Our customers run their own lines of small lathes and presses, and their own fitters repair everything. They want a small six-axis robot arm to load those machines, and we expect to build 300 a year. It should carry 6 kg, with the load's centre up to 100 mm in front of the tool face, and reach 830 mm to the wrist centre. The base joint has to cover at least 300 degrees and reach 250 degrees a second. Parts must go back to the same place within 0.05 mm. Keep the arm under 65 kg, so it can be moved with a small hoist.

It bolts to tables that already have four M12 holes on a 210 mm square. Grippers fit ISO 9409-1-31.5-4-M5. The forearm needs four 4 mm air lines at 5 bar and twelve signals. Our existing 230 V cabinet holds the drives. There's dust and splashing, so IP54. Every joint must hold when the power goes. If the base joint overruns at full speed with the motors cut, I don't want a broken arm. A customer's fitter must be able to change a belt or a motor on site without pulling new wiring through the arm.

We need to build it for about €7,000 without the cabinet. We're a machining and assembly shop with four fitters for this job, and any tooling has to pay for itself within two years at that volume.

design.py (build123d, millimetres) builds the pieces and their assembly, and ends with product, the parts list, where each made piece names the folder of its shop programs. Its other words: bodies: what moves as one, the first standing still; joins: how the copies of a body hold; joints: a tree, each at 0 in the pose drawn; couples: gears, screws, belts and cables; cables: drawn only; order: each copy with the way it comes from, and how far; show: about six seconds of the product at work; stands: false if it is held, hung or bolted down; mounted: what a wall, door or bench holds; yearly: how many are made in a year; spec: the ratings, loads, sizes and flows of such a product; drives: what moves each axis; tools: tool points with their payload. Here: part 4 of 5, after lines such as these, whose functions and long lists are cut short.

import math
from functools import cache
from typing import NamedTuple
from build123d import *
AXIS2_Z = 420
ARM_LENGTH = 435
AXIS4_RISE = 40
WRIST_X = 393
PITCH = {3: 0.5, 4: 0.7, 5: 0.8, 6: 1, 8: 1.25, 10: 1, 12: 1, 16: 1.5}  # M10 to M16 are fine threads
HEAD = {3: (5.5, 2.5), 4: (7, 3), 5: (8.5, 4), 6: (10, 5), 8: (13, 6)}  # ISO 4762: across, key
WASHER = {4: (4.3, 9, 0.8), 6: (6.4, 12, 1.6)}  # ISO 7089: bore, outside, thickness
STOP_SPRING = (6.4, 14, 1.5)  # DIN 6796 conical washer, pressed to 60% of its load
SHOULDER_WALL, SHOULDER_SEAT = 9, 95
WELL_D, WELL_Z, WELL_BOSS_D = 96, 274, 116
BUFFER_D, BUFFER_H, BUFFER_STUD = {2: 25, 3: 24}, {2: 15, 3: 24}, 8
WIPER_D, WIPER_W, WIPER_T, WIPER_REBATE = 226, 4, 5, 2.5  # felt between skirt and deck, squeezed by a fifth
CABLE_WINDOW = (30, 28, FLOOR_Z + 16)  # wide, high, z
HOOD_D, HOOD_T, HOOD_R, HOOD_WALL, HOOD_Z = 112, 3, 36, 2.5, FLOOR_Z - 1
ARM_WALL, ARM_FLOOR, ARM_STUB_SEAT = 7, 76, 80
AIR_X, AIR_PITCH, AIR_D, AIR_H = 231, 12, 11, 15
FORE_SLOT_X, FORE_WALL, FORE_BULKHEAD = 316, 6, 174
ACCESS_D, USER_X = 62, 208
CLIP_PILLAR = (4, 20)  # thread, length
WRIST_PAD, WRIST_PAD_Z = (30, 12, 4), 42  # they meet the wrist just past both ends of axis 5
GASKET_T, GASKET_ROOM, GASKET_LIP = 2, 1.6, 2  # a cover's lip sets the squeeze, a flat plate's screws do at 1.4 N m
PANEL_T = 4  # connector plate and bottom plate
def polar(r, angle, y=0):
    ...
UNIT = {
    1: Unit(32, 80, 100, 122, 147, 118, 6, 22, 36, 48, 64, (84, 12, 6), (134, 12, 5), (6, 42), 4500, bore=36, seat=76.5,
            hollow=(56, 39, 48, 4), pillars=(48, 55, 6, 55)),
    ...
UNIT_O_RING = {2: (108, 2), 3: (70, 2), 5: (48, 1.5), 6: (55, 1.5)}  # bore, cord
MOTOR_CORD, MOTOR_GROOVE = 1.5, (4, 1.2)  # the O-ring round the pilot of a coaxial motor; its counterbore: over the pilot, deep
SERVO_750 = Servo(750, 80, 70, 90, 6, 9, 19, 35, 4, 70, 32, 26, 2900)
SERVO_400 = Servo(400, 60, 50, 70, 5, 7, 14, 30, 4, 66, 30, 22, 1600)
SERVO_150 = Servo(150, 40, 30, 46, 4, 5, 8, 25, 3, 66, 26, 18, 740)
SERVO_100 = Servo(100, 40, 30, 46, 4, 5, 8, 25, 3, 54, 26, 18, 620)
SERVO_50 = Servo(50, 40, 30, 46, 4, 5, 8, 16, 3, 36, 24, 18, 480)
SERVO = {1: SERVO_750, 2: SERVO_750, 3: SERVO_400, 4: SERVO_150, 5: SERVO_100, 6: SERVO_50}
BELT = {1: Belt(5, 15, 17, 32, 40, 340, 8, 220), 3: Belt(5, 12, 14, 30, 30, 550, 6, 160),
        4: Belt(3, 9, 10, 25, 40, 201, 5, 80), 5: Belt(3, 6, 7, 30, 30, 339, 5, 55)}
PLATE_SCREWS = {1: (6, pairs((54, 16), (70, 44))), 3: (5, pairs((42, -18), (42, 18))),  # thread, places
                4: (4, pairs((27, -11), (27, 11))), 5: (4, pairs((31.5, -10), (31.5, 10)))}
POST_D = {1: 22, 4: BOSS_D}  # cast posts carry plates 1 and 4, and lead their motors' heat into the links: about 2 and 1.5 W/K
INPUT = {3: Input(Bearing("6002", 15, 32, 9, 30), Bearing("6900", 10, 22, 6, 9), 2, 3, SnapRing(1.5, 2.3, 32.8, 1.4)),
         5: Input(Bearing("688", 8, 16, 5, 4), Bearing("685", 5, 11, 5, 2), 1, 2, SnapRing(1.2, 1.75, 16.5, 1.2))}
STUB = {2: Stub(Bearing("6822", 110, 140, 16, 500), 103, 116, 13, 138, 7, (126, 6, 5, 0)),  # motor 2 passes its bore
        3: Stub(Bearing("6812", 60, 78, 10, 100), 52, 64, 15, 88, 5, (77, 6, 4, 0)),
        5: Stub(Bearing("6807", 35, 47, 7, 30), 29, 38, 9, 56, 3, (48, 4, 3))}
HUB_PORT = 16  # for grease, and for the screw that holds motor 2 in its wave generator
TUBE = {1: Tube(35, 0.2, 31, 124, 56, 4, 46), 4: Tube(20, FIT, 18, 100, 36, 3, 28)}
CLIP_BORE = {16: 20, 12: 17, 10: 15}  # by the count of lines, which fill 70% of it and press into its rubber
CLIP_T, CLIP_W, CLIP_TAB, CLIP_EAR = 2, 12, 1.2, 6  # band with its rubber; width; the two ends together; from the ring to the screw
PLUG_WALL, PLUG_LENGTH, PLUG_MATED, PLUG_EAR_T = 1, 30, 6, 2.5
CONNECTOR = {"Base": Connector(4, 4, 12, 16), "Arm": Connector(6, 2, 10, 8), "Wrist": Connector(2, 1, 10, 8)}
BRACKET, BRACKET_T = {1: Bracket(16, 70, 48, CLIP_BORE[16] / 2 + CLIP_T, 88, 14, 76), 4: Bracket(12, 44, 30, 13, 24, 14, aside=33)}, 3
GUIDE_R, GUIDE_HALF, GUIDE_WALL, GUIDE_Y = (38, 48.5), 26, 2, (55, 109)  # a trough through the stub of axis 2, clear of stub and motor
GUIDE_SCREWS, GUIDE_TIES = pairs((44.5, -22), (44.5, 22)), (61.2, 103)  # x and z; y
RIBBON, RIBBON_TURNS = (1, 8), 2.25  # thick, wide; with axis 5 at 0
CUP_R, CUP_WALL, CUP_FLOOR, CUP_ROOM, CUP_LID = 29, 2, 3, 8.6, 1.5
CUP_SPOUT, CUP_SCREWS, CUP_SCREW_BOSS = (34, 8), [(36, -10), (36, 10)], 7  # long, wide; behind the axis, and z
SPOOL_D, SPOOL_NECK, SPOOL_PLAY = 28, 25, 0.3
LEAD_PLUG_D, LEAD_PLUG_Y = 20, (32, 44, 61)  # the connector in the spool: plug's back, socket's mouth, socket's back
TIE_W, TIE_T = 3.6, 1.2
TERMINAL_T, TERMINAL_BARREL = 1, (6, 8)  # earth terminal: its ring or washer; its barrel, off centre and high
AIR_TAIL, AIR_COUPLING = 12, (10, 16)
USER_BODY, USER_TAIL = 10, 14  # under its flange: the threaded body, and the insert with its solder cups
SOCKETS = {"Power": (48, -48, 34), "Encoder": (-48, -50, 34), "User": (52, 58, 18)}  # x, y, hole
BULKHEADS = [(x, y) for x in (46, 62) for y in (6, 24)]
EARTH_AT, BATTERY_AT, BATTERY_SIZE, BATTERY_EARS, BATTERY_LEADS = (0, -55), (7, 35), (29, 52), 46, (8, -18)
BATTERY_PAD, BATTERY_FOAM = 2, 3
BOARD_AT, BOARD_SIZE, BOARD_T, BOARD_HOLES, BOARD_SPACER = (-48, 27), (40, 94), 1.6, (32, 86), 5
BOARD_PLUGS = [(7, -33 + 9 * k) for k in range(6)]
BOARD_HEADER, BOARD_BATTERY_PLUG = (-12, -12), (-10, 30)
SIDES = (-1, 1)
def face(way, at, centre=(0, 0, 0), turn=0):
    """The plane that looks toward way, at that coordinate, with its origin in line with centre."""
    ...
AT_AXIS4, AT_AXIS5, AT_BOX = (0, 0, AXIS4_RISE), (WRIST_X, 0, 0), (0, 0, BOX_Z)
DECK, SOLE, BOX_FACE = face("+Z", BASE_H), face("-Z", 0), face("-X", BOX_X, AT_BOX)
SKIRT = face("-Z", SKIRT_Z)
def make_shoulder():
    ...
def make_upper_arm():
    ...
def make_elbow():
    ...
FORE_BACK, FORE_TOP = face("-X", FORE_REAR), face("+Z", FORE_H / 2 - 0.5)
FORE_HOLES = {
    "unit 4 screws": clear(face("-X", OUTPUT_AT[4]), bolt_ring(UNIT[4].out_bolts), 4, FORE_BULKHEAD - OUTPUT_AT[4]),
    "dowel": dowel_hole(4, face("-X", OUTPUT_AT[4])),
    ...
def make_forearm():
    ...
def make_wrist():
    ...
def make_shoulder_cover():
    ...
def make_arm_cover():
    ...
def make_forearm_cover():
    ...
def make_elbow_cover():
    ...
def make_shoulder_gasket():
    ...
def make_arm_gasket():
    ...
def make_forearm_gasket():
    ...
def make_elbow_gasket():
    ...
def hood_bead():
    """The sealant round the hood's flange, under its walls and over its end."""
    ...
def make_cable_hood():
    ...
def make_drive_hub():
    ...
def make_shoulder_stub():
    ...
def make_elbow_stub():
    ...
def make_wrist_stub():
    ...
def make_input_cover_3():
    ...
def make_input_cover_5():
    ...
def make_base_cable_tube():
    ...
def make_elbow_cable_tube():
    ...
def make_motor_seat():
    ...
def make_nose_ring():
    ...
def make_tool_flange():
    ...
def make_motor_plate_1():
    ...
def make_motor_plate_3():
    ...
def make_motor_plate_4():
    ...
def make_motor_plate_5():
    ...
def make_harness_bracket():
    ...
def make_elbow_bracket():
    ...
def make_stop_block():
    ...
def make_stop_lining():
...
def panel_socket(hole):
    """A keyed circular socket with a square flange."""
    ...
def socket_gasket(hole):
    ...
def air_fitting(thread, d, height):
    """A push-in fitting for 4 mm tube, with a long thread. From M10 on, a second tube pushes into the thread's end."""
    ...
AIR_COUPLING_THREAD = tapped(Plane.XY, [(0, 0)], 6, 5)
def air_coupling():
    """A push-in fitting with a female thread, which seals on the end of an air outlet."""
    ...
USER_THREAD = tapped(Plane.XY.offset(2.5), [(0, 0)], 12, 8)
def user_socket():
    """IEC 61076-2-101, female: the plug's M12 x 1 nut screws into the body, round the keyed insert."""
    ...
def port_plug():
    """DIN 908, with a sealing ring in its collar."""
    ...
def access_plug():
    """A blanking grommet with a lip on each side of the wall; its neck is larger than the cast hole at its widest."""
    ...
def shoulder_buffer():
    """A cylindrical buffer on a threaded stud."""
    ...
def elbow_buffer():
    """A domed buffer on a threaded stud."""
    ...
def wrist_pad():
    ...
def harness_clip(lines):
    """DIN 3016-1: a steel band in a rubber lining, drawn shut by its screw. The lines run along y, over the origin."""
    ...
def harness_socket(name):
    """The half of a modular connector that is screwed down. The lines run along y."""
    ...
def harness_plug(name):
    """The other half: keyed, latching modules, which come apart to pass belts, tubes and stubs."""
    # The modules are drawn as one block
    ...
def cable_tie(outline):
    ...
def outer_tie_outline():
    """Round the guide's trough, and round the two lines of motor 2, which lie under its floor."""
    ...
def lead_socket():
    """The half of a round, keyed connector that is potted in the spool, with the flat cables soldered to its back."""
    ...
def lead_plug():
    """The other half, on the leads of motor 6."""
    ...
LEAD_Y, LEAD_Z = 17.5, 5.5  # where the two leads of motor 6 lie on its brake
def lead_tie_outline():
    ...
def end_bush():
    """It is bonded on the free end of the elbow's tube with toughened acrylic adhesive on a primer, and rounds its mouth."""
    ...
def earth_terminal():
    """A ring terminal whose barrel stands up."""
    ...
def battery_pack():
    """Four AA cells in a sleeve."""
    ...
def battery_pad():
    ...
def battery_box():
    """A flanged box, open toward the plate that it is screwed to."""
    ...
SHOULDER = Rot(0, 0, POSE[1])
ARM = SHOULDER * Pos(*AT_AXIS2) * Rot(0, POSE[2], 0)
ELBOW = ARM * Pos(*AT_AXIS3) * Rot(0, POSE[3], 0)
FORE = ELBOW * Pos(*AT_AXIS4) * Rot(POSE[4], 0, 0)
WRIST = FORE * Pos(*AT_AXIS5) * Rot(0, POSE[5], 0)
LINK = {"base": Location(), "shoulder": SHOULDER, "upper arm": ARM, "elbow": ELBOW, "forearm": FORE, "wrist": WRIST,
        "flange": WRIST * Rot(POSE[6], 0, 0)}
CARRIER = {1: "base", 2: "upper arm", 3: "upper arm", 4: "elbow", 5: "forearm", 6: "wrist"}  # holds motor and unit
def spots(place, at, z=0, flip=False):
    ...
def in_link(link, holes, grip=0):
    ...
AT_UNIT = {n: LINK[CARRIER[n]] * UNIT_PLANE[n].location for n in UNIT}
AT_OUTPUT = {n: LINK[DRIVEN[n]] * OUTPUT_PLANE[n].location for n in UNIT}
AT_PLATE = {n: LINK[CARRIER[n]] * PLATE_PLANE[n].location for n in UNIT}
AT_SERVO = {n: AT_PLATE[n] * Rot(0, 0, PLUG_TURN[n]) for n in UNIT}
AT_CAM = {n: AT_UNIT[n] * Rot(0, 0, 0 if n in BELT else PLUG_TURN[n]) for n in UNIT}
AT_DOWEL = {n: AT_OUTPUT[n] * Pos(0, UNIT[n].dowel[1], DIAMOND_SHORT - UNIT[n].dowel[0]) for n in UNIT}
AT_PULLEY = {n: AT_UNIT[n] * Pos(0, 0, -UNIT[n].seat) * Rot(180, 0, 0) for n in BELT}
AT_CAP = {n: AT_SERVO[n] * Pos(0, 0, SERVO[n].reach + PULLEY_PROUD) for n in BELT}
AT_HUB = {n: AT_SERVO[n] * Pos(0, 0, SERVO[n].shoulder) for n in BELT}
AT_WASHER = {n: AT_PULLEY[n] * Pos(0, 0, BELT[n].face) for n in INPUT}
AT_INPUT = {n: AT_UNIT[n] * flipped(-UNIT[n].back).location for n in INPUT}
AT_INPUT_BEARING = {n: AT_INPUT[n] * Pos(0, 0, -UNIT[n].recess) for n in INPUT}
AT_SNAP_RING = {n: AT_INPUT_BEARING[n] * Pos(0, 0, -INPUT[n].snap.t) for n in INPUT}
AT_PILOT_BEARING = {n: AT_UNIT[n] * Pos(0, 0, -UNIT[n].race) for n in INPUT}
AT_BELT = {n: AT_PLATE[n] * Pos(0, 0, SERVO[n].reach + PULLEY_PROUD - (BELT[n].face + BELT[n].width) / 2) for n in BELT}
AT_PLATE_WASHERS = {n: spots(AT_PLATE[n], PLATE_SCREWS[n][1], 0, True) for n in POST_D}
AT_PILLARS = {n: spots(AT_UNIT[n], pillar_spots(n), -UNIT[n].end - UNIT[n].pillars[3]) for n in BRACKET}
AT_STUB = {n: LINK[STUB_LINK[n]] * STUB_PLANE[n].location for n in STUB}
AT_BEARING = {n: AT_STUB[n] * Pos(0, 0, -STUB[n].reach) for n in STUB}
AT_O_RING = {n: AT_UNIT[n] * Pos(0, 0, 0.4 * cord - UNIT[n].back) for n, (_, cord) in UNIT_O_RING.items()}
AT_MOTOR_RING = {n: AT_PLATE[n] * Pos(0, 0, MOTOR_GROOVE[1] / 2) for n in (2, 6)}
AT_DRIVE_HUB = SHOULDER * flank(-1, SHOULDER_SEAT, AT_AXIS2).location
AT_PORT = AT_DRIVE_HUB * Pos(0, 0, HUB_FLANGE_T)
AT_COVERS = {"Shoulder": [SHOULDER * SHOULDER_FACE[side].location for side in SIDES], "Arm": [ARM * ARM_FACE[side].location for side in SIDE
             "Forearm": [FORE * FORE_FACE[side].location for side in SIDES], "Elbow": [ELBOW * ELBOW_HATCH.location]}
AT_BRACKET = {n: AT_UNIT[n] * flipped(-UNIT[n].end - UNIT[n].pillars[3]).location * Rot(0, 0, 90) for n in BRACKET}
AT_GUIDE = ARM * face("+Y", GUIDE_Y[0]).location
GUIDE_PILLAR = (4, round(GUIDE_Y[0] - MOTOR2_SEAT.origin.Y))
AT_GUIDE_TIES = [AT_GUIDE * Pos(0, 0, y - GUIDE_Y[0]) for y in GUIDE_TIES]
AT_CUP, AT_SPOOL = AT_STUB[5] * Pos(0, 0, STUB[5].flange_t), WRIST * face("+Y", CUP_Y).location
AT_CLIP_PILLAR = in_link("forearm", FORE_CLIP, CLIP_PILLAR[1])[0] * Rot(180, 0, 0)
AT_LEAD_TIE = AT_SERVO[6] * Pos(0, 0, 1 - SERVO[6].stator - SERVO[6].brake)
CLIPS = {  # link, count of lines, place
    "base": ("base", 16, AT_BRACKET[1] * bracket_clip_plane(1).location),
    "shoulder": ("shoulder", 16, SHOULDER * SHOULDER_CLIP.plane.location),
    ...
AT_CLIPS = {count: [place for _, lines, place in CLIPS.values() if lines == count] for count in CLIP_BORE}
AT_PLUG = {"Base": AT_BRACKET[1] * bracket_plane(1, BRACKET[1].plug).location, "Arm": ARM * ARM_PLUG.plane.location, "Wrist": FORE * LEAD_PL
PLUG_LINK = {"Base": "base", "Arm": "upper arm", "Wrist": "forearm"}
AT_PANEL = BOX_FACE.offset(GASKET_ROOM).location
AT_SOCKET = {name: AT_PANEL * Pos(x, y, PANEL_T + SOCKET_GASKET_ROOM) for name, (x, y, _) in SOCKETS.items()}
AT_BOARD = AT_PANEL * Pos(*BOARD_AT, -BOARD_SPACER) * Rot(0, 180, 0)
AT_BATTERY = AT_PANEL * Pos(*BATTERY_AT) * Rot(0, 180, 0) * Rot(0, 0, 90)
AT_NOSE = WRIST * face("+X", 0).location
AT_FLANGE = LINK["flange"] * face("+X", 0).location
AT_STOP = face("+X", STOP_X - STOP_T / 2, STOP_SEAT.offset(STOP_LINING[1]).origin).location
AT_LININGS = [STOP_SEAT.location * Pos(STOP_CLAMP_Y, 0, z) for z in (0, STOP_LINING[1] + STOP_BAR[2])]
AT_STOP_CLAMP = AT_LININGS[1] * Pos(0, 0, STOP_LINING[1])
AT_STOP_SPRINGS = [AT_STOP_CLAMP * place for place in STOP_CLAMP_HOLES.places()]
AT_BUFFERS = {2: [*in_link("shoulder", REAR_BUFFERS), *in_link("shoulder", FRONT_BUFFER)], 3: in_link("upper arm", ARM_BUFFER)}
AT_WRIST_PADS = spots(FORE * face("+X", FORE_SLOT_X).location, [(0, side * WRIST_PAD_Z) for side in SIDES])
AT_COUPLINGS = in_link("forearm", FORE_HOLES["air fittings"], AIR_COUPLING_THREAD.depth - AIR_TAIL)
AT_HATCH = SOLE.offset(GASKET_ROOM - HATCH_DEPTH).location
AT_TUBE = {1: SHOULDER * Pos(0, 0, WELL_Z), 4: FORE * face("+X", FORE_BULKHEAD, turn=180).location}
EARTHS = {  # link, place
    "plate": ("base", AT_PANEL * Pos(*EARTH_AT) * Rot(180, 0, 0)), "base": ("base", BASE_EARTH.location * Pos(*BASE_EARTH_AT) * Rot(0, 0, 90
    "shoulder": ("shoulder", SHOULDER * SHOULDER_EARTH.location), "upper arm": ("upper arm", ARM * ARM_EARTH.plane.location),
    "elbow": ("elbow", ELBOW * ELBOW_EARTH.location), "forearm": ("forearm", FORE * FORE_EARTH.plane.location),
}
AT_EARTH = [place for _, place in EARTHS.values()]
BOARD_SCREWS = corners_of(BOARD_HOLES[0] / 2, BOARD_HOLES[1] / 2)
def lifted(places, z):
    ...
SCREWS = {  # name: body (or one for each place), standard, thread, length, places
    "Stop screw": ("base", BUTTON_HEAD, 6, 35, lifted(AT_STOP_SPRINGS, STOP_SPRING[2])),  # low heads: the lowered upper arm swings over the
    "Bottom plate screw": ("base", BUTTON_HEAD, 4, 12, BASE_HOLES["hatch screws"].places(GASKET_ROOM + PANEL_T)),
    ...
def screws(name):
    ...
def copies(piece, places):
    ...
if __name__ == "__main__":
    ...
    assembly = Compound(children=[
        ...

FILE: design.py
        AT_HATCH * Pos(0, 0, -GASKET_T) * make_bottom_gasket(),  # Bottom gasket-1
        AT_HATCH * make_bottom_plate(),  # Bottom plate-1
        AT_STOP * make_stop_block(),  # Stop block-1
        *copies(make_stop_lining(), AT_LININGS),  # Stop lining
        AT_STOP_CLAMP * make_stop_clamp(),  # Stop clamp-1
        *copies(washer(*STOP_SPRING), AT_STOP_SPRINGS),  # Stop spring washer
        BOX_FACE.offset(GASKET_ROOM - GASKET_T).location * make_plate_gasket(),  # Plate gasket-1
        AT_PANEL * make_connector_plate(),  # Connector plate-1
        AT_SOCKET["Power"] * panel_socket(SOCKETS["Power"][2]),  # Power socket-1
        AT_SOCKET["Encoder"] * panel_socket(SOCKETS["Encoder"][2]),  # Encoder socket-1
        AT_SOCKET["User"] * panel_socket(SOCKETS["User"][2]),  # User socket-1
        *copies(socket_gasket(SOCKETS["Power"][2]), [AT_SOCKET["Power"], AT_SOCKET["Encoder"]]),  # Large socket gasket
        AT_SOCKET["User"] * socket_gasket(SOCKETS["User"][2]),  # Small socket gasket-1
        *copies(air_fitting(10, 14, 12), spots(AT_PANEL, BULKHEADS, PANEL_T)),  # Air inlet
        *copies(washer(4.3, 8, TERMINAL_T), AT_EARTH),  # Earth washer
        *copies(earth_terminal(), lifted(AT_EARTH, TERMINAL_T)),  # Earth lug
        AT_BOARD * make_junction_board(),  # Junction board-1
        *copies(washer(3.2, 6, BOARD_SPACER), spots(AT_BOARD, BOARD_SCREWS, -BOARD_SPACER)),  # Board spacer
        AT_BATTERY * battery_pad(),  # Battery pad-1
        AT_BATTERY * battery_pack(),  # Battery pack-1
        AT_BATTERY * battery_box(),  # Battery box-1
        AT_BRACKET[1] * make_harness_bracket(),  # Harness bracket-1
        AT_BRACKET[4] * make_elbow_bracket(),  # Elbow bracket-1
        AT_GUIDE * make_harness_guide(),  # Harness guide-1
        *copies(pillar(*GUIDE_PILLAR), spots(AT_GUIDE, GUIDE_SCREWS, 0, True)),  # Guide pillar
        AT_GUIDE_TIES[0] * cable_tie(sector(*GUIDE_R, GUIDE_HALF)),  # Guide tie-1
        AT_GUIDE_TIES[1] * cable_tie(outer_tie_outline()),  # Outer guide tie-1
        AT_LEAD_TIE * cable_tie(lead_tie_outline()),  # Lead tie-1
        *copies(harness_clip(16), AT_CLIPS[16]),  # Harness clip 20
        *copies(harness_clip(12), AT_CLIPS[12]),  # Harness clip 17
        *copies(harness_clip(10), AT_CLIPS[10]),  # Harness clip 15
        AT_CLIP_PILLAR * pillar(*CLIP_PILLAR),  # Clip pillar-1
        AT_CUP * make_cassette_cup(),  # Cassette cup-1
        AT_CUP * make_cassette_lid(),  # Cassette lid-1
        AT_SPOOL * make_cassette_spool(),  # Cassette spool-1
        AT_SPOOL * lead_socket(),  # Lead socket-1
        AT_SPOOL * lead_plug(),  # Lead plug-1
        AT_PLUG["Base"] * harness_socket("Base"),  # Base harness socket-1
        AT_PLUG["Base"] * harness_plug("Base"),  # Base harness plug-1
        AT_PLUG["Arm"] * harness_socket("Arm"),  # Arm harness socket-1
        AT_PLUG["Arm"] * harness_plug("Arm"),  # Arm harness plug-1
        AT_PLUG["Wrist"] * harness_socket("Wrist"),  # Wrist harness socket-1
        AT_PLUG["Wrist"] * harness_plug("Wrist"),  # Wrist harness plug-1
        SHOULDER * make_shoulder(),  # Shoulder-1
        SHOULDER * SKIRT.offset(-WIPER_REBATE).location * washer(WIPER_D - 2 * WIPER_W, WIPER_D, WIPER_T),  # Skirt wiper-1
        AT_TUBE[1] * make_base_cable_tube(),  # Base cable tube-1
        SHOULDER * Pos(0, 0, HOOD_Z) * make_cable_hood(),  # Cable hood-1
        SHOULDER * Pos(0, 0, HOOD_Z) * hood_bead(),  # Hood sealant-1
        AT_DRIVE_HUB * make_drive_hub(),  # Drive hub-1
        AT_PORT * port_plug(),  # Port plug-1
        AT_STUB[2] * make_shoulder_stub(),  # Shoulder stub-1
        *copies(shoulder_buffer(), AT_BUFFERS[2]),  # Shoulder buffer
        *copies(elbow_buffer(), AT_BUFFERS[3]),  # Elbow buffer
        *copies(wrist_pad(), AT_WRIST_PADS),  # Wrist buffer
        *copies(make_shoulder_gasket(), AT_COVERS["Shoulder"]),  # Shoulder gasket
        *copies(make_shoulder_cover(), AT_COVERS["Shoulder"]),  # Shoulder cover
        ARM * make_upper_arm(),  # Upper arm-1
        AT_STUB[3] * make_elbow_stub(),  # Elbow stub-1
        *copies(make_arm_gasket(), AT_COVERS["Arm"]),  # Arm gasket
        *copies(make_arm_cover(), AT_COVERS["Arm"]),  # Arm cover
        ELBOW * make_elbow(),  # Elbow-1
        *copies(make_elbow_gasket(), AT_COVERS["Elbow"]),  # Elbow gasket
        *copies(make_elbow_cover(), AT_COVERS["Elbow"]),  # Elbow cover
        FORE * make_forearm(),  # Forearm-1
        AT_TUBE[4] * make_elbow_cable_tube(),  # Elbow cable tube-1
        AT_TUBE[4] * Pos(0, 0, -TUBE[4].length) * end_bush(),  # End bush-1
        FORE * face("+X", FORE_SLOT_X).location * access_plug(),  # Access plug-1
        AT_STUB[5] * make_wrist_stub(),  # Wrist stub-1
        *copies(air_fitting(6, AIR_D, AIR_H), in_link("forearm", FORE_HOLES["air fittings"])),  # Air outlet
        *copies(air_coupling(), AT_COUPLINGS),  # Air coupling
        FORE * FORE_TOP.location * Pos(USER_X, 0) * user_socket(),  # Tool socket-1
        *copies(make_forearm_gasket(), AT_COVERS["Forearm"]),  # Forearm gasket
        *copies(make_forearm_cover(), AT_COVERS["Forearm"]),  # Forearm cover
        WRIST * make_wrist(),  # Wrist-1
        AT_PLATE[6] * make_motor_seat(),  # Motor seat-1
        AT_NOSE * make_nose_ring(),  # Nose ring-1
        AT_FLANGE * make_tool_flange(),  # Tool flange-1
        AT_UNIT[1] * unit_housing(1),  # Unit 1 circular spline-1
        AT_UNIT[1] * unit_rollers(1),  # Unit 1 crossed rollers-1
        AT_UNIT[1] * unit_seal(1),  # Unit 1 lip seal-1
        AT_OUTPUT[1] * unit_flexspline(1),  # Unit 1 flexspline-1
        AT_CAM[1] * unit_wave_generator(1),  # Unit 1 wave generator-1
        AT_DOWEL[1] * diamond_pin(UNIT[1].dowel[0]),  # Dowel 1-1
        AT_UNIT[2] * unit_housing(2),  # Unit 2 circular spline-1
        AT_UNIT[2] * unit_rollers(2),  # Unit 2 crossed rollers-1
        AT_UNIT[2] * unit_seal(2),  # Unit 2 lip seal-1
        AT_OUTPUT[2] * unit_flexspline(2),  # Unit 2 flexspline-1
        AT_CAM[2] * unit_wave_generator(2),  # Unit 2 wave generator-1
        AT_DOWEL[2] * diamond_pin(UNIT[2].dowel[0]),  # Dowel 2-1
        AT_UNIT[3] * unit_housing(3),  # Unit 3 circular spline-1
        AT_UNIT[3] * unit_rollers(3),  # Unit 3 crossed rollers-1
        AT_UNIT[3] * unit_seal(3),  # Unit 3 lip seal-1
        AT_OUTPUT[3] * unit_flexspline(3),  # Unit 3 flexspline-1
        AT_CAM[3] * unit_wave_generator(3),  # Unit 3 wave generator-1
        AT_DOWEL[3] * diamond_pin(UNIT[3].dowel[0]),  # Dowel 3-1
        AT_UNIT[4] * unit_housing(4),  # Unit 4 circular spline-1
        AT_UNIT[4] * unit_rollers(4),  # Unit 4 crossed rollers-1
        AT_UNIT[4] * unit_seal(4),  # Unit 4 lip seal-1
        AT_OUTPUT[4] * unit_flexspline(4),  # Unit 4 flexspline-1
        AT_CAM[4] * unit_wave_generator(4),  # Unit 4 wave generator-1
        AT_DOWEL[4] * diamond_pin(UNIT[4].dowel[0]),  # Dowel 4-1
        AT_UNIT[5] * unit_housing(5),  # Unit 5 circular spline-1
        AT_UNIT[5] * unit_rollers(5),  # Unit 5 crossed rollers-1
        AT_UNIT[5] * unit_seal(5),  # Unit 5 lip seal-1
        AT_OUTPUT[5] * unit_flexspline(5),  # Unit 5 flexspline-1
        AT_CAM[5] * unit_wave_generator(5),  # Unit 5 wave generator-1
        AT_DOWEL[5] * diamond_pin(UNIT[5].dowel[0]),  # Dowel 5-1
        AT_UNIT[6] * unit_housing(6),  # Unit 6 circular spline-1
        AT_UNIT[6] * unit_rollers(6),  # Unit 6 crossed rollers-1
        AT_UNIT[6] * unit_seal(6),  # Unit 6 lip seal-1
        AT_OUTPUT[6] * unit_flexspline(6),  # Unit 6 flexspline-1
        AT_CAM[6] * unit_wave_generator(6),  # Unit 6 wave generator-1
        AT_DOWEL[6] * diamond_pin(UNIT[6].dowel[0]),  # Dowel 6-1
        *copies(servo_stator(SERVO_750), [AT_SERVO[1], AT_SERVO[2]]),  # Servo 750 stator
        *copies(servo_rotor(SERVO_750), [AT_SERVO[1], AT_SERVO[2]]),  # Servo 750 rotor
        *copies(servo_brake(SERVO_750), [AT_SERVO[1], AT_SERVO[2]]),  # Servo 750 brake
        *copies(servo_encoder(SERVO_750), [AT_SERVO[1], AT_SERVO[2]]),  # Servo 750 encoder
        AT_SERVO[3] * servo_stator(SERVO_400),  # Servo 400 stator-1
        AT_SERVO[3] * servo_rotor(SERVO_400),  # Servo 400 rotor-1
        AT_SERVO[3] * servo_brake(SERVO_400),  # Servo 400 brake-1
        AT_SERVO[3] * servo_encoder(SERVO_400),  # Servo 400 encoder-1
        AT_SERVO[4] * servo_stator(SERVO_150),  # Servo 150 stator-1
        AT_SERVO[4] * servo_rotor(SERVO_150),  # Servo 150 rotor-1
        AT_SERVO[4] * servo_brake(SERVO_150),  # Servo 150 brake-1
        AT_SERVO[4] * servo_encoder(SERVO_150),  # Servo 150 encoder-1
        AT_SERVO[5] * servo_stator(SERVO_100),  # Servo 100 stator-1
        AT_SERVO[5] * servo_rotor(SERVO_100),  # Servo 100 rotor-1
        AT_SERVO[5] * servo_brake(SERVO_100),  # Servo 100 brake-1
        AT_SERVO[5] * servo_encoder(SERVO_100),  # Servo 100 encoder-1
        AT_SERVO[6] * servo_stator(SERVO_50),  # Servo 50 stator-1
        AT_SERVO[6] * servo_rotor(SERVO_50),  # Servo 50 rotor-1
        AT_SERVO[6] * servo_brake(SERVO_50),  # Servo 50 brake-1
        AT_SERVO[6] * servo_encoder(SERVO_50),  # Servo 50 encoder-1
        AT_PLATE[1] * make_motor_plate_1(),  # Motor plate 1-1
        AT_PLATE[3] * make_motor_plate_3(),  # Motor plate 3-1
        AT_PLATE[4] * make_motor_plate_4(),  # Motor plate 4-1
        AT_PLATE[5] * make_motor_plate_5(),  # Motor plate 5-1
        *copies(washer(*WASHER[6]), AT_PLATE_WASHERS[1]),  # Plate 1 washer
        *copies(washer(*WASHER[4]), AT_PLATE_WASHERS[4]),  # Plate 4 washer
        *copies(pillar(*UNIT[1].pillars[2:]), AT_PILLARS[1]),  # Pillar 1
        *copies(pillar(*UNIT[4].pillars[2:]), AT_PILLARS[4]),  # Pillar 4
        AT_HUB[1] * motor_pulley(1),  # Motor pulley 750-1
        AT_HUB[3] * motor_pulley(3),  # Motor pulley 400-1
        AT_HUB[4] * motor_pulley(4),  # Motor pulley 150-1
        AT_HUB[5] * motor_pulley(5),  # Motor pulley 100-1
        AT_CAP[1] * washer(*end_washer(SERVO[1].shaft)),  # Cap 1 washer-1
        AT_CAP[3] * washer(*end_washer(SERVO[3].shaft)),  # Cap 3 washer-1
        AT_CAP[4] * washer(*end_washer(SERVO[4].shaft)),  # Cap 4 washer-1
        AT_CAP[5] * washer(*end_washer(SERVO[5].shaft)),  # Cap 5 washer-1
        AT_PULLEY[1] * driven_pulley(1),  # Axis 1 pulley-1
        AT_PULLEY[3] * driven_pulley(3),  # Axis 3 pulley-1
        AT_PULLEY[4] * driven_pulley(4),  # Axis 4 pulley-1
        AT_PULLEY[5] * driven_pulley(5),  # Axis 5 pulley-1
        AT_WASHER[3] * washer(*end_washer(UNIT[3].shaft)),  # Pulley 3 washer-1
        AT_WASHER[5] * washer(*end_washer(UNIT[5].shaft)),  # Pulley 5 washer-1
        AT_BELT[1] * timing_belt(1),  # Belt 1-1
        AT_BELT[3] * timing_belt(3),  # Belt 3-1
        AT_BELT[4] * timing_belt(4),  # Belt 4-1
        AT_BELT[5] * timing_belt(5),  # Belt 5-1

        AT_BEARING[2] * bearing_ring(STUB[2].bearing, False),  # Bearing 2 inner ring-1
        AT_BEARING[2] * bearing_ring(STUB[2].bearing, True),  # Bearing 2 outer ring-1
        AT_BEARING[3] * bearing_ring(STUB[3].bearing, False),  # Bearing 3 inner ring-1
        AT_BEARING[3] * bearing_ring(STUB[3].bearing, True),  # Bearing 3 outer ring-1
        AT_BEARING[5] * bearing_ring(STUB[5].bearing, False),  # Bearing 5 inner ring-1
        AT_BEARING[5] * bearing_ring(STUB[5].bearing, True),  # Bearing 5 outer ring-1
        AT_INPUT[3] * make_input_cover_3(),  # Input cover 3-1
        AT_INPUT_BEARING[3] * bearing_ring(INPUT[3].cover, False),  # Input bearing 3 inner ring-1
        AT_INPUT_BEARING[3] * bearing_ring(INPUT[3].cover, True),  # Input bearing 3 outer ring-1
        AT_SNAP_RING[3] * snap_ring(3),  # Snap ring 3-1
        AT_PILOT_BEARING[3] * bearing_ring(INPUT[3].pilot, False),  # Pilot bearing 3 inner ring-1
        AT_PILOT_BEARING[3] * bearing_ring(INPUT[3].pilot, True),  # Pilot bearing 3 outer ring-1
        AT_INPUT[5] * make_input_cover_5(),  # Input cover 5-1
        AT_INPUT_BEARING[5] * bearing_ring(INPUT[5].cover, False),  # Input bearing 5 inner ring-1
        AT_INPUT_BEARING[5] * bearing_ring(INPUT[5].cover, True),  # Input bearing 5 outer ring-1
        AT_SNAP_RING[5] * snap_ring(5),  # Snap ring 5-1
        AT_PILOT_BEARING[5] * bearing_ring(INPUT[5].pilot, False),  # Pilot bearing 5 inner ring-1
        AT_PILOT_BEARING[5] * bearing_ring(INPUT[5].pilot, True),  # Pilot bearing 5 outer ring-1
        AT_O_RING[2] * o_ring(*UNIT_O_RING[2]),  # O-ring 2-1
        AT_O_RING[3] * o_ring(*UNIT_O_RING[3]),  # O-ring 3-1
        AT_O_RING[5] * o_ring(*UNIT_O_RING[5]),  # O-ring 5-1
        AT_O_RING[6] * o_ring(*UNIT_O_RING[6]),  # O-ring 6-1
        AT_MOTOR_RING[2] * o_ring(SERVO[2].pilot, MOTOR_CORD),  # Motor O-ring 2-1
        AT_MOTOR_RING[6] * o_ring(SERVO[6].pilot, MOTOR_CORD),  # Motor O-ring 6-1
        *screws("Stop screw"),  # Stop screw
        *screws("Bottom plate screw"),  # Bottom plate screw
        *screws("Connector plate screw"),  # Connector plate screw
        *screws("Socket screw"),  # Socket screw
        *screws("Board screw"),  # Board screw
        *screws("Battery screw"),  # Battery screw
        *screws("Earth screw"),  # Earth screw
        *screws("Clip screw"),  # Clip screw
        *screws("Base socket screw"),  # Base socket screw
        *screws("Arm socket screw"),  # Arm socket screw
        *screws("Wrist socket screw"),  # Wrist socket screw
        *screws("Unit 1 screw"),  # Unit 1 screw
        *screws("Output 1 screw"),  # Output 1 screw
        *screws("Motor 1 screw"),  # Motor 1 screw
        *screws("Plate 1 screw"),  # Plate 1 screw
        *screws("Bracket 1 screw"),  # Bracket 1 screw
        *screws("Cap 1 screw"),  # Cap 1 screw
        *screws("Pulley 1 screw"),  # Pulley 1 screw
        *screws("Tube 1 screw"),  # Tube 1 screw
        *screws("Hood screw"),  # Hood screw
        *screws("Transport plug"),  # Transport plug
        *screws("Unit 2 screw"),  # Unit 2 screw
        *screws("Output 2 screw"),  # Output 2 screw
        *screws("Hub screw"),  # Hub screw
        *screws("Motor 2 screw"),  # Motor 2 screw
        *screws("Cam 2 screw"),  # Cam 2 screw
        *screws("Stub 2 screw"),  # Stub 2 screw
        *screws("Guide screw"),  # Guide screw
        *screws("Unit 3 screw"),  # Unit 3 screw
        *screws("Output 3 screw"),  # Output 3 screw
        *screws("Motor 3 screw"),  # Motor 3 screw
        *screws("Plate 3 screw"),  # Plate 3 screw
        *screws("Cap 3 screw"),  # Cap 3 screw
        *screws("Pulley 3 screw"),  # Pulley 3 screw
        *screws("Stub 3 screw"),  # Stub 3 screw
        *screws("Unit 4 screw"),  # Unit 4 screw
        *screws("Output 4 screw"),  # Output 4 screw
        *screws("Motor 4 screw"),  # Motor 4 screw
        *screws("Plate 4 screw"),  # Plate 4 screw
        *screws("Belt port plug"),  # Belt port plug
        *screws("Bracket 4 screw"),  # Bracket 4 screw
        *screws("Cap 4 screw"),  # Cap 4 screw
        *screws("Pulley 4 screw"),  # Pulley 4 screw
        *screws("Tube 4 screw"),  # Tube 4 screw
        *screws("Unit 5 screw"),  # Unit 5 screw
        *screws("Output 5 screw"),  # Output 5 screw
        *screws("Motor 5 screw"),  # Motor 5 screw
        *screws("Plate 5 screw"),  # Plate 5 screw
        *screws("Cap 5 screw"),  # Cap 5 screw
        *screws("Pulley 5 screw"),  # Pulley 5 screw
        *screws("Stub 5 screw"),  # Stub 5 screw
        *screws("Cassette screw"),  # Cassette screw
        *screws("Motor 6 screw"),  # Motor 6 screw
        *screws("Cam 6 screw"),  # Cam 6 screw
        *screws("Nose screw"),  # Nose screw
        *screws("Flange screw"),  # Flange screw
        *screws("Shoulder cover screw"),  # Shoulder cover screw
        *screws("Arm cover screw"),  # Arm cover screw
        *screws("Elbow cover screw"),  # Elbow cover screw
        *screws("Forearm cover screw"),  # Forearm cover screw
        *screws("Shoulder cover plug"),  # Shoulder cover plug
        *screws("Arm cover plug"),  # Arm cover plug
        *screws("Forearm cover plug"),  # Forearm cover plug
    ])


# ================================================================ harness, all
# Supplies, each fused in the cabinet, whose drives also trip on overload, through the sockets on the connector plate:
# - six servo drives, 3 x 230 V; 4.8 A rated and 15 A peak at 750 W, 2.8 and 9 A at 400 W, 1.6 and 5 A at 150 W, 1.1 and 3.5 A below.
#   Sockets and connectors bear these peaks. Each motor's power line holds three phases and earth (0.75 mm2 from 400 W, else 0.3) and its brake pair;
# - brakes: 24 V, 2.2 A in all, one output each. The cabinet's two-channel stop circuit cuts the drives and these outputs;
# - encoders: 5 V, 0.1 A each, with a screened data pair, through the junction board, which adds 3.6 V, 0.6 mA from the battery pack,
#   and bonds the screens to the connector plate through its brass spacers;
# - user: twelve signals of 24 V, 0.5 A, and four air lines of 5 bar in soft polyester elastomer tube, good for 100 C, to the top of the forearm.
# An earth wire of 1.5 mm2 goes from lug to lug, on bare metal: connector plate, base, shoulder, upper arm, elbow, forearm.
# The wrist holds no lines but its own motor's; two earth cores, side by side in the flat power cable, bond it.
# A loop in the base lets the connector plate come out far enough to change the battery or the board.
# The harness is four looms, which part at the base's bracket (to change belt 1), in the upper arm (belt 4) and before the wrist (motor 6).
# Every line is clamped on both sides of each joint, so no plug or lug is flexed. Between the clamps, each line is a bunch of loose, greased ETFE wires
# in a braided sleeve, not a jacketed cable. At axis 4 a slack loop lies on each side of the tube: 500 mm or more between the clamps keep the twist
# within 360 degrees a metre, and the loops give the outer lines their length, so none is stretched. Each line is drawn as one cable
POWER, SIGNAL, AIR, EARTH = "#d9731a plastic", "#2f7d46 plastic", "#3a78c2 plastic", "#b5c21f plastic"
CORES = {  # diameter, colour, column and row in the guide of axis 2; those that go furthest come first
    "earth": (2.5, EARTH, (3, 1)), "encoder 6": (4, SIGNAL, (0, 1)), "encoder 5": (4, SIGNAL, (1, 1)),
    "air 1": (4, AIR, (-2, 0)), "air 2": (4, AIR, (-2, 1)), "air 3": (4, AIR, (-1, 1)), "air 4": (4, AIR, (2, 1)),
    "user": (4.5, "black rubber", (-1, 0)), "power 6": (4.5, POWER, (0, 0)), "power 5": (4.5, POWER, (1, 0)),
    "encoder 4": (4, SIGNAL, (-3, 1)), "power 4": (4.5, POWER, (-3, 0)), "encoder 3": (4, SIGNAL, (2, 0)), "power 3": (5.5, POWER, (3, 0)),
    "encoder 2": (4, SIGNAL, None), "power 2": (5.5, POWER, None),
}
INNER_LINES = {10: 2, 12: 3, 16: 5}  # of a round bundle; the others lie side by side round them
GUIDE_STEP = 6.3  # degrees from column to column
UP, DOWN, FAR, NEAR, AHEAD, BACK = (0, 0, 1), (0, 0, -1), (0, 1, 0), (0, -1, 0), (1, 0, 0), (-1, 0, 0)


def point(place, at=(0, 0, 0)):
    return [round(v, 2) for v in (place * Pos(*at)).position]


def way(place, direction):
    return [round(v, 5) for v in ((place * Pos(*direction)).position - place.position).normalized()]


def stop(link, at, direction, place=None):
    place = LINK[link] if place is None else place
    return [link, point(place, at), way(place, direction)]


def backward(stops):
    return [[link, at, [-v for v in direction]] for link, at, direction in stops[::-1]]


def through_clip(name, sense=1):
    link, lines, place = CLIPS[name]
    return [stop(link, (0, sense * side * CLIP_W / 2, CLIP_BORE[lines] / 2 + CLIP_T), (0, sense, 0), place) for side in SIDES]


class Run(NamedTuple):
    """A stretch of the harness: how many lines it has, the way of its middle, and the connector and the earth lug at its end."""
    lines: int
    stops: list
    plug: str = None
    lug: str = None


ARM_RUN_Y = ARM_STUB_SEAT + CLIP_T + CLIP_BORE[12] / 2
IN_GUIDE = Run(14, [])
RUNS = [
    Run(16, [stop("base", (14, -56, 52), AHEAD)], lug="base"),
    Run(16, [stop("base", (80, 0, 50), FAR), stop("base", (35, 78, 40), BACK), stop("base", (-10, 44, 25), NEAR)], "Base"),
    Run(16, [*through_clip("base"), stop("base", (0, 0, WELL_Z - TUBE[1].length), UP), stop("shoulder", (0, 0, WELL_Z), UP),
             stop("shoulder", (0, 32, CABLE_WINDOW[2]), FAR), stop("shoulder", (0, SHOULDER_SEAT - 2, CABLE_WINDOW[2]), FAR)], lug="shoulder"),
    Run(16, [*through_clip("shoulder"), stop("shoulder", (0, 138, AXIS2_Z), UP)]),
    IN_GUIDE,
    Run(14, [stop("upper arm", (0, 34, 100), UP), stop("upper arm", (0, 38, 150), UP)]),
    Run(12, [stop("upper arm", (0, 66, 212), (0, 1, 1))], "Arm", "upper arm"),
    Run(12, [*through_clip("upper arm"), stop("upper arm", (0, ARM_RUN_Y + 12, ARM_LENGTH - 30), UP), stop("upper arm", (0, 70, ARM_LENGTH), NEAR)]),
    Run(12, [stop("elbow", (26, 35, 10), (1, 0, 0.2)), stop("elbow", (82, 34, 39), UP), *through_clip("elbow", -1)], lug="elbow"),
    Run(10, [stop("elbow", (-6, 35, 72), BACK), stop("elbow", (-39, 1, 60), (0, -1, -0.35)), stop("elbow", (-6, -31, 55), (1, 0, -0.25)),
             stop("elbow", (FORE_BULKHEAD - TUBE[4].length - 6, 0, AXIS4_RISE), AHEAD), stop("forearm", (FORE_BULKHEAD + 1, 0, 0), AHEAD),
             stop("forearm", (199, 14, 22), (0.2, 0.75, 0.7)), stop("forearm", (203, 44, 25), (0.1, 0.8, -0.6)), stop("forearm", (208, 54, -10), (0.15, 0, -1)),
             stop("forearm", (217, 22, -35), (0.15, -1, 0)), *through_clip("forearm", -1)]),
]


def in_bundle(k, lines):
    """Where the line k lies in the section of a round bundle."""
    count = min(size for size in INNER_LINES if size >= lines)
    inner, r, d = INNER_LINES[count], CLIP_BORE[count] / 2, list(CORES.values())[k][0]
    return polar(r - 6.3, 360 * k / inner) if k < inner else polar(r - d / 2, 360 * (k - inner) / (count - inner))


def in_guide(core):
    d, _, (column, row) = CORES[core]
    x, z = polar(GUIDE_R[1] - d / 2 if row else GUIDE_R[0] + GUIDE_WALL + d / 2, 90 - column * GUIDE_STEP)
    return [stop("upper arm", (x, y, z), NEAR) for y in (GUIDE_Y[1], GUIDE_TIES[0])]


def under_guide(kind, side):
    """A line of motor 2: through the outer tie, under the trough's floor, and round the encoder inside the shell."""
    x, z = polar(GUIDE_R[0] - CORES[f"{kind} 2"][0] / 2, 90 - side * GUIDE_STEP / 1.4)
    return [*[stop("upper arm", (x, y, z), NEAR) for y in (GUIDE_Y[1], GUIDE_TIES[1])],
            stop("upper arm", (20 * side, 85.5, 28), (0.8 * side, -0.1, -0.6)), stop("upper arm", (34 * side, 87, 0), (0, 0.2, -1))]


def module(name, k, side):
    """Where the line k meets its module, before (-1) or after (1) the connector."""
    columns, _, cell, _ = CONNECTOR[name]
    row, column = divmod(len(CORES) - 1 - k if name == "Base" else k, columns)
    return stop(PLUG_LINK[name], ((column - (columns - 1) / 2) * cell, side * PLUG_LENGTH / 2, PLUG_WALL + (row + 0.5) * cell), FAR, AT_PLUG[name])


def plug(axis, kind, side, direction):
    """Where a cable enters its plug on the servo: at the middle of the plug's face toward side."""
    middles, size = servo_plugs(SERVO[axis])
    at = middles[(kind == "encoder") != (axis in (2, 3))] + Vector(*[s * w / 2 for s, w in zip(side, size)])
    return stop(CARRIER[axis], at, direction, AT_SERVO[axis])


def socket_back(name, x=0, y=0):
    return stop("base", (x, y, -PANEL_T - 8), (0, 0, -1), AT_SOCKET[name])


def board_plug(at):
    return stop("base", (*at, BOARD_T + 6), UP, AT_BOARD)


def to_lug(name, r=11):
    (link, place), (off, high) = EARTHS[name], TERMINAL_BARREL
    return [stop(link, (off + r, 0, TERMINAL_T + high + r), BACK, place), stop(link, (off, 0, TERMINAL_T + high), (0, 0, -1), place)]


def earth_detour(name):
    """The earth wire's way to a lug, and the next wire's way back to the harness, which it joins before the clip."""
    there, back = to_lug(name), backward(to_lug(name))
    if name == "elbow":
        return ([stop("elbow", (10, 22, 45), (-0.6, -0.6, -0.7)), stop("elbow", (0, -12, 18), NEAR), there[-1]],
                [back[0], stop("elbow", (24, -8, 19), (1, 0.6, 0)), stop("elbow", (70, 29, 44), (0.1, 0.2, 1)), *through_clip("elbow", -1)])
    return there, [*back, *([stop("shoulder", (15, 120, 316), BACK)] if name == "shoulder" else [])]


def head(kind, n):
    """From the connector plate past the axis 1 motor to the loop."""
    a, b = polar(7.5, 60 * n + 180)
    if kind == "power":
        return [socket_back("Power", -a, b), stop("base", (-90, a - 56, b + 54), (1, 0, -0.1)) if n > 1 else stop("base", (-88, -66, 40), (1, -0.2, -0.4))]
    if kind == "encoder":
        start = [board_plug(BOARD_PLUGS[n - 1]), stop("base", (-95, 55, 66 + 8 * n), (1, 0, -0.9))]
        return start if n == 1 else [*start, stop("base", (-35, 8, 16 + 4 * n), NEAR)]
    if kind == "earth":
        return [*backward(to_lug("plate")), stop("base", (-90, -56, 54), (1, 0, -0.1))]
    if kind == "user":
        return [socket_back("User"), stop("base", (-85, -58, 112), (1, 0, -1.1))]
    x, y = BULKHEADS[n - 1]
    return [stop("base", (x, y, PANEL_T - AIR_TAIL), (0, 0, -1), AT_PANEL), stop("base", (-90, -(x + 54) / 2, 88 + y / 2), (1, 0, -0.8))]


def tail(kind, n):
    """From the harness to the plug or fitting."""
    side = -1 if kind == "power" else 1
    if kind == "air":
        return [stop("forearm", (0, 0, -AIR_COUPLING[1]), UP, AT_COUPLINGS[n - 1])]
    if kind == "user":
        return [stop("forearm", (USER_X, 0, FORE_TOP.origin.Z - USER_TAIL), (-0.3, 0, 1))]
    if kind == "earth":
        return [stop("forearm", (233, 4, 10), (1, 0.2, 0)), stop("forearm", (243, 3, -7), (0, -0.3, -1)), to_lug("forearm")[-1]]
    if n == 1:
        return [stop("base", (-8, 94 * side, 22), AHEAD), stop("base", (20, 68 * side, 14), (0, -side, 0)), stop("base", (-9, 46 * side, 13), (-1, 0, 0.1)),
                plug(n, kind, (0, side, 0), (0, -side, 0))]
    if n == 2:
        return [*under_guide(kind, -side), plug(n, kind, (0, -side, 0), (0.8, 0.6 * side, -0.2))]
    if n == 4:
        return [stop("elbow", (6, 22 - 5 * side, 50), (-1, -0.4, -0.6)), plug(n, kind, AHEAD, BACK)]
    if n == 5:
        return [stop("forearm", (222, 19, 18), (0.2, 1, 0)), plug(n, kind, AHEAD, BACK)]
    if n == 6:
        return [stop("forearm", (234, 16, 19 + side), (0.9, 1, 0.4)), stop("forearm", (268, 50, 27 + 3 * side), (1, 0.3, 0)), module("Wrist", side > 0, -1)]
    return [plug(n, kind, AHEAD, BACK)]


def ribbon(k):
    """A flat cable of the cassette: from the connector through the spout, round the coil, and through the spool's window to the socket."""
    t, y, steps = RIBBON[0], CUP_Y + CUP_FLOOR + CUP_ROOM / 2, round(8 * RIBBON_TURNS)
    outer, inner = CUP_R - (1.5 - k) * t, SPOOL_D / 2 + (0.5 + k) * t
    coil = [("forearm" if step < steps / 2 else "wrist", 45 * step, outer + (inner - outer) * step / steps, -0.045) for step in range(steps + 1)]
    centre = {"forearm": FORE * Pos(*AT_AXIS5), "wrist": WRIST}
    return [module("Wrist", k, 1), stop("forearm", (WRIST_X - CUP_SPOUT[0], y, outer), AHEAD),
            *[stop(link, (0, y, r), (1, 0, fall * bool(angle)), centre[link] * Rot(0, angle, 0))
              for link, angle, r, fall in [*coil, ("wrist", RIBBON_END + (10 + 5 * k), LEAD_PLUG_D / 2, -1)]]]


def lead(side):
    """A flying lead of motor 6. It lies still, from the plug in the spool to the tie on the motor, in a loop that lets the plug come out of the stub."""
    back = -SERVO[6].stator - SERVO[6].brake
    loop = [((-4, LEAD_PLUG_Y[0], -2.5 * side), NEAR), ((-5, 19 - 2 * side, 14 - side), UP), ((9, 20 - 2.5 * side, 27), AHEAD),
            ((23 - 2.5 * side, 6, 25), NEAR), ((8, 2.5 * side - 8, 24), (-1, 0, -0.3))]
    return [*[stop("wrist", at, heading) for at, heading in loop],
            *[stop("wrist", (LEAD_Y, -LEAD_Z * side, z), DOWN, AT_SERVO[6]) for z in (back + 1 + TIE_W, back)]]


def lengths(core):
    """The lengths of one line, each from a plug, lug or fitting to the next."""
    kind, _, n = core.partition(" ")
    k, n = list(CORES).index(core) if core in CORES else len(CORES), int(n or 0)
    done, across, along = [head(kind, n)], Vector(NEAR), Vector(AHEAD)
    for run in [run for run in RUNS if k < run.lines]:
        for link, middle, heading in run.stops:
            if along.cross(Vector(heading)).length > 1e-3:
                across = across.rotate(Axis((0, 0, 0), along.cross(Vector(heading))), along.get_angle(Vector(heading)))
            along, (u, v) = Vector(heading), in_bundle(k, run.lines)
            done[-1].append([link, [round(c, 2) for c in Vector(middle) + across * u + along.cross(across) * v], heading])
        if run is IN_GUIDE:
            done[-1] += in_guide(core)
        if run.plug:
            done[-1].append(module(run.plug, k, -1))
            done.append([module(run.plug, k, 1)])
        if run.lug and kind == "earth":
            there, back = earth_detour(run.lug)
            done[-1] += there
            done.append(back)
    done[-1] += tail(kind, n)
    return [*done, lead(-1 if kind == "power" else 1)] if n == 6 else done


def cables(core):
    d, finish, _ = CORES.get(core) or CORES[core.replace("1", "2")]
    return [{"d": d, "finish": finish, "through": stops} for stops in lengths(core)]


def link_cable(d, finish, start, over, end):
    """A short cable behind the connector plate."""
    return {"d": d, "finish": finish, "through": [start, stop("base", *over), *backward([end])]}


CABLES = [*[cable for core in ("power 1", "encoder 1", *CORES) for cable in cables(core)],
          *[{"d": RIBBON[0], "finish": finish, "through": ribbon(k)} for k, finish in enumerate((POWER, SIGNAL))],
          link_cable(6, SIGNAL, board_plug(BOARD_HEADER), ((-122, 48, 92), (0, 0.2, -1)), socket_back("Encoder")),
          *[link_cable(1.5, colour, stop("base", (BATTERY_LEADS[0] + side, BATTERY_LEADS[1], BATTERY_PAD + BATTERY_SIZE[0]), UP, AT_BATTERY),
                       ((-124, 32, 165 + 2 * side), (0, 1, 0.2)),
                       board_plug((BOARD_BATTERY_PLUG[0], BOARD_BATTERY_PLUG[1] + side))) for side, colour in ((-1, "red plastic"), (1, "black plastic"))],
          {"d": 2.5, "finish": EARTH, "through": [socket_back("Power", -13), *to_lug("plate")]}]


# ================================================================ product
def each(name, count=None):
    return [f"{name}-{k + 1}" for k in range(count or len(SCREWS[name][4]))]


def threads(*groups):
    return [{"male": False, "d": h.d, "pitch": PITCH[h.d], "from": point(place), "to": point(place, (0, 0, -h.depth))} for h in groups for place in h.places()]


def stud(d, start, end):
    return {"male": True, "d": d, "pitch": PITCH[d], "from": [0, 0, start], "to": [0, 0, end]}


def made(material, finish, *names):
    return {name: {"folder": name.lower().replace(" ", "_"), "material": material, "finish": finish} for name in names}


def bought(what, material, finish, grams, **more):
    return {"bought": what, "material": material, "finish": finish, "grams": round(grams, 1), **more}


def unit_pieces(n):
    unit = UNIT[n]
    kind = "sealed hollow shaft" if unit.hollow else "wave generator on an input shaft" if unit.shaft else "keyed hub"
    d = unit.dowel[0]
    diamond = bought(f"diamond locating pin {d} x {2 * d}, hardened, head g6, shank p6", "steel", "steel", d ** 3 / 95)
    what = f"strain wave reducer {unit.size}-{unit.ratio}, {'flat, ' * (n >= 5)}{kind}, with crossed roller bearing"
    return {f"Unit {n} circular spline": bought(what, "steel", "blackened steel", 0.565 * unit.grams, threads=threads(*unit_pillar_holes(n))),
            f"Unit {n} crossed rollers": bought(what, "steel", "steel", 0.016 * unit.grams),
            f"Unit {n} lip seal": bought(what, "rubber NBR", "black rubber", 0.0005 * unit.grams),
            f"Unit {n} flexspline": bought(what, "steel", "steel", 0.3 * unit.grams, threads=threads(unit_output_holes(n))),
            f"Unit {n} wave generator": bought(what, "steel", "steel", 0.12 * unit.grams, threads=threads(*unit_input_holes(n))),
            f"Dowel {n}": diamond}


def servo_pieces(servo):
    ends = "flying leads" if servo is SERVO[6] else "keyed plugs"
    what = f"AC servo motor 230 V {servo.watts} W, 6500 rpm at most, with shaft oil seal, 24 V spring brake, 17-bit multi-turn encoder and {ends}"
    name = f"Servo {servo.watts}"
    return {f"{name} stator": bought(what, "steel", "black paint", 0.52 * servo.grams),
            f"{name} rotor": bought(what, "steel", "steel", 0.23 * servo.grams, threads=threads(servo_shaft_hole(servo))),
            f"{name} brake": bought(what, "steel", "dark grey paint", 0.19 * servo.grams),
            f"{name} encoder": bought(what, "PBT-GF30", "black plastic", 0.06 * servo.grams)}


def belt_pieces(n):
    belt, unit, servo = BELT[n], UNIT[n], SERVO[n]

    def pulley(teeth, form):
        grams = 0.0027 * math.pi / 4 * belt.outside(teeth) ** 2 * belt.face
        return bought(f"timing pulley {belt.pitch}GT, {teeth} teeth, for a {belt.width} mm belt, {form}", "aluminium 7075-T6", "aluminium", grams)

    return {f"Belt {n}": bought(f"timing belt {belt.length}-{belt.pitch}GT-{belt.width}, glass cord, 100 C", "rubber CR", "black rubber", belt.width * belt.length * belt.pitch / 1250),
            f"Motor pulley {servo.watts}": pulley(belt.small, f"flanged, bore {servo.shaft} H7 with keyway"),
            f"Axis {n} pulley": pulley(belt.large, f"bore {unit.hollow[1]} H7 with four screw holes" if unit.hollow else f"with hub, bore {unit.shaft} H7 with keyway"),
            f"Cap {n} washer": washer_piece("washer DIN 522", end_washer(servo.shaft)),
            **({f"Pulley {n} washer": washer_piece("washer DIN 522", end_washer(unit.shaft))} if n in INPUT else {}),
            **({f"Plate {n} washer": {"bought": f"ISO7089 M{PLATE_SCREWS[n][0]}"}} if n in POST_D else {})}


def washer_piece(what, size, material="steel", finish="zinc steel"):
    return bought("{}, {} x {} x {}".format(what, *size), material, finish, (size[1] ** 2 - size[0] ** 2) * size[2] / 162)


def bearing_pieces(name, bearing, both_pressed=False):
    """A bearing whose two rings are both pressed has the wider clearance C3."""
    what = "ball bearing {}-2RS{play}, {} x {} x {}".format(*bearing, play=" C3" if both_pressed else "")
    return {f"{name} {part} ring": bought(what, "steel", "steel", share * bearing.grams) for part, share in (("inner", 0.35), ("outer", 0.65))}


def pillar_piece(d, length):
    hole, end = pillar_threads(d, length)
    return bought(f"hexagon standoff M{d} x {length}, male and female", "steel", "zinc steel", HEAD[d][0] ** 2 * length / 155, threads=[*threads(hole), stud(*end)])


def plug_pieces(name):
    columns, rows, cell, amps = CONNECTOR[name]
    what = f"modular connector, {columns * rows} keyed and latching modules for power (400 V {amps} A), signals and 4 mm air tube, in a flanged frame"
    return {f"{name} harness {half}": bought(what, "PBT-GF30 V0", "black plastic", columns * rows * cell ** 2 / 50) for half in ("socket", "plug")}


def copy_of(kind, n, part=""):
    """The copy that serves axis n, of a piece that is named after its motor's power."""
    return f"{kind} {SERVO[n].watts}{part and ' ' + part}-{2 if n == 2 else 1}"


def servo_of(n, parts=("stator", "rotor", "brake", "encoder")):
    return [copy_of("Servo", n, part) for part in parts]


def unit_of(n, parts=("circular spline", "crossed rollers", "lip seal", "flexspline", "wave generator")):
    return [f"Unit {n} {part}-1" for part in parts]


def rings_of(name):
    return [f"{name} {part} ring-1" for part in ("inner", "outer")]


def plug_of(name):
    return [f"{name} harness {half}-1" for half in ("socket", "plug")]


def clip_of(name):
    """The clip at that place, and its screw."""
    k, lines = list(CLIPS).index(name), CLIPS[name][1]
    return f"Harness clip {CLIP_BORE[lines]}-{[clip[1] for clip in CLIPS.values()][:k + 1].count(lines)}", f"Clip screw-{k + 1}"


def earth_of(name):
    return [f"Earth {part}-{list(EARTHS).index(name) + 1}" for part in ("washer", "lug", "screw")]


WHITE = "#e4e4e2 paint"
PIECES = {
    **made("aluminium A356", WHITE, "Base", "Shoulder", "Upper arm", "Elbow", "Forearm", "Wrist", "Shoulder cover", "Arm cover", "Forearm cover", "Elbow cover"),
    **made("aluminium 5052-H32", WHITE, "Connector plate", "Bottom plate"),
    **made("aluminium 5052-H32", "aluminium", *[f"Motor plate {n}" for n in POST_D]),
    **made("rubber NBR", "grey rubber", "Shoulder gasket", "Arm gasket", "Forearm gasket", "Elbow gasket", "Plate gasket", "Bottom gasket"),
    **made("PC-ABS", "#e4e4e2 plastic", "Cable hood"),
    **made("steel C45", "blackened steel", "Drive hub", "Shoulder stub", "Elbow stub", "Wrist stub", "Nose ring", "Tool flange", "Stop clamp"),
    **made("stainless steel 420", "stainless steel", "Stop block"),  # it slips dry, so it must not rust
    **made("aluminium 6061-T6", "aluminium", "Motor seat", "Elbow cable tube", *[f"Input cover {n}" for n in INPUT]),
    **made("mild steel S235", "zinc steel", *[f"Motor plate {n}" for n in INPUT]),
    **made("steel DC01", "zinc steel", "Harness bracket", "Elbow bracket"),
    **made("PA12", "white plastic", "Harness guide", "Cassette cup", "Cassette lid", "Cassette spool"),
    **made("acetal (POM)", "white plastic", "Base cable tube"),
    **made("phenolic laminate", "#5b4632 plastic", "Stop lining"),
    **made("FR4", "green plastic", "Junction board"),
    **{name: piece for n in UNIT for name, piece in unit_pieces(n).items()},
    **{name: piece for servo in SERVO.values() for name, piece in servo_pieces(servo).items()},
    **{name: piece for n in BELT for name, piece in belt_pieces(n).items()},
    **{name: piece for n, stub in STUB.items() for name, piece in bearing_pieces(f"Bearing {n}", stub.bearing).items()},
    **{name: piece for n, (cover, pilot, *_) in INPUT.items()
       for name, piece in {**bearing_pieces(f"Input bearing {n}", cover, both_pressed=True), **bearing_pieces(f"Pilot bearing {n}", pilot)}.items()},
    **{f"Snap ring {n}": bought(f"snap ring (circlip) for bores SB {cover.outer}, {snap.t} thick", "spring steel", "blackened steel", 0.025 * snap.t * snap.wide * snap.groove)
       for n, (cover, *_, snap) in INPUT.items()},
    **{f"O-ring {n}": {"bought": f"ORING {d}x{cord}", "material": "rubber NBR"} for n, (d, cord) in UNIT_O_RING.items()},
    **{f"Motor O-ring {n}": {"bought": f"ORING {SERVO[n].pilot}x{MOTOR_CORD}", "material": "rubber NBR"} for n in AT_MOTOR_RING},
    **{f"Pillar {n}": pillar_piece(*UNIT[n].pillars[2:]) for n in BRACKET},
    **{f"Harness clip {d}": bought(f"rubber-lined P-clip DIN 3016-1, {d} mm, for M4", "steel", "black rubber", 0.5 * d) for d in CLIP_BORE.values()},
    **{name: piece for plug in CONNECTOR for name, piece in plug_pieces(plug).items()},
    **{name: {"bought": f"{standard} M{d}x{length}", **({"finish": "blackened steel"} if name == "Transport plug" else {"finish": "stainless steel"} if "cover" in name else {})}
       for name, (_, standard, d, length, _) in SCREWS.items()},
    "Stop spring washer": washer_piece("conical spring washer DIN 6796", STOP_SPRING, "spring steel", "blackened steel"),
    **{name: bought(f"{form} polyurethane buffer {BUFFER_D[n]} x {BUFFER_H[n]}, 95 Shore A, with M6 stud", "TPU", finish, 14, threads=[stud(6, 0, -BUFFER_STUD)])
       for name, n, form, finish in (("Shoulder buffer", 2, "cylindrical", "#e4e4e2 plastic"), ("Elbow buffer", 3, "domed", "grey rubber"))},
    "Wrist buffer": bought("self-adhesive polyurethane bumper {} x {} x {}".format(*WRIST_PAD), "TPU", "grey rubber", 1.7),
    "Port plug": bought("screw plug DIN 908 M16 x 1.5 with sealing ring", "steel", "zinc steel", 24, threads=[stud(HUB_PORT, 0, -12)]),
    "Skirt wiper": bought("wool felt strip 4 x 5, greased", "felt", "grey rubber", 5),
    "Hood sealant": bought("one-part polyurethane sealant", "TPU", "#e4e4e2 plastic", 1.5),  # it cures in the air
    "Guide pillar": pillar_piece(*GUIDE_PILLAR),
    "Clip pillar": pillar_piece(*CLIP_PILLAR),
    **{f"Lead {half}": bought("round inline connector, 14 poles, 250 V 5 A, keyed and latching", "PBT-GF30 V0", "black plastic", 5) for half in ("socket", "plug")},
    **{name: bought("heat-stabilised cable tie 3.6 x 200", "PA6", "black plastic", 0.6) for name in ("Guide tie", "Outer guide tie", "Lead tie")},
    "End bush": bought("push-on end bush for 20 mm conduit, with a rounded mouth", "PA6", "black plastic", 3),
    "Power socket": bought("circular flange socket, 37 poles, 400 V 15 A, keyed, IP65", "aluminium", "dark grey paint", 90),
    "Encoder socket": bought("circular flange socket, 26 poles, 30 V 2 A, keyed, IP65", "aluminium", "dark grey paint", 80),
    "User socket": bought("circular flange socket, 12 poles, 30 V 2 A, keyed, IP65", "aluminium", "dark grey paint", 25),
    "Large socket gasket": bought("flange gasket 42 x 42 x 1 for a circular socket", "rubber NBR", "black rubber", 1),
    "Small socket gasket": bought("flange gasket 26 x 26 x 1 for a circular socket", "rubber NBR", "black rubber", 0.5),
    "Tool socket": bought("panel socket M12 x 1, female, 12 poles, 30 V 1.5 A, keyed, IP67, in an M16 x 1.5 body", "brass", "chrome", 18,
                          threads=[stud(16, 0, -USER_BODY), *threads(USER_THREAD)]),
    "Air inlet": bought("push-in bulkhead union M10 x 1 for 4 mm tube, 10 bar", "brass", "chrome", 12, threads=[stud(10, 0, -AIR_TAIL)]),
    "Air outlet": bought("push-in fitting with a long M6 thread, for 4 mm tube, 10 bar", "brass", "chrome", 8, threads=[stud(6, 0, -AIR_TAIL)]),
    "Air coupling": bought("push-in fitting with a female M6 thread, for 4 mm tube, 10 bar", "brass", "chrome", 6, threads=threads(AIR_COUPLING_THREAD)),
    "Earth lug": bought("ring terminal M4, bent 90 degrees", "copper", "brass", 1),
    "Earth washer": bought("serrated lock washer DIN 6798 A 4.3", "steel", "zinc steel", 0.2),
    "Board spacer": bought("spacer 3.2 x 6 x 5", "brass", "brass", 0.8),
    "Battery pack": bought("primary lithium battery pack 3.6 V 9.6 Ah with fuse and protection diodes", "PVC", "black plastic", 78),
    "Battery box": bought("flanged potting box 33 x 56 x 33", "ABS", "black plastic", 14),
    "Battery pad": bought("self-adhesive foam pad 29 x 52 x 3", "foam", "black rubber", 0.5),
    "Access plug": bought("blanking grommet for a 62 mm hole in a 6 mm wall", "rubber NBR", "grey rubber", 12),
}

PIN_SEAT = {1: "Shoulder-1", 2: "Drive hub-1", 3: "Elbow-1", 4: "Forearm-1", 5: "Wrist-1", 6: "Tool flange-1"}
GUIDE_TIE_COPIES, LEAD_CONNECTOR = ["Guide tie-1", "Outer guide tie-1"], ["Lead socket-1", "Lead plug-1"]
BODIES = {
    "base": ["Base-1"],
    "shoulder": ["Shoulder-1", "Base cable tube-1", "Cable hood-1", "Drive hub-1", "Port plug-1", "Shoulder stub-1", "Bearing 2 inner ring-1",
                 "Skirt wiper-1", "Hood sealant-1", *each("Shoulder buffer", 3), *each("Shoulder gasket", 2), *each("Shoulder cover", 2)],
    "upper arm": ["Upper arm-1", "Bearing 2 outer ring-1", "Elbow stub-1", "Bearing 3 inner ring-1", "Elbow buffer-1", "Harness guide-1",
                  *each("Guide pillar", 4), *GUIDE_TIE_COPIES, *plug_of("Arm"), *each("Arm gasket", 2), *each("Arm cover", 2)],
    "elbow": ["Elbow-1", "Bearing 3 outer ring-1", *each("Plate 4 washer", 4), *each("Pillar 4", 2), "Elbow bracket-1", "Elbow gasket-1", "Elbow cover-1"],
    "forearm": ["Forearm-1", "Elbow cable tube-1", "End bush-1", "Access plug-1", "Wrist stub-1", "Bearing 5 inner ring-1", "Tool socket-1", *each("Air outlet", 4),
                *each("Air coupling", 4), "Clip pillar-1", "Cassette cup-1", "Cassette lid-1", *plug_of("Wrist"),
                *each("Wrist buffer", 2), *each("Forearm gasket", 2), *each("Forearm cover", 2)],
    "wrist": ["Wrist-1", "Bearing 5 outer ring-1", "Motor seat-1", "Lead tie-1", "Nose ring-1", "Cassette spool-1", *LEAD_CONNECTOR],
    "flange": ["Tool flange-1"],
}
for name, (link, *_) in CLIPS.items():
    BODIES[link].append(clip_of(name)[0])
for name, (link, _) in EARTHS.items():
    BODIES[link] += earth_of(name)[:2]
JOINTS, COUPLES = [], []
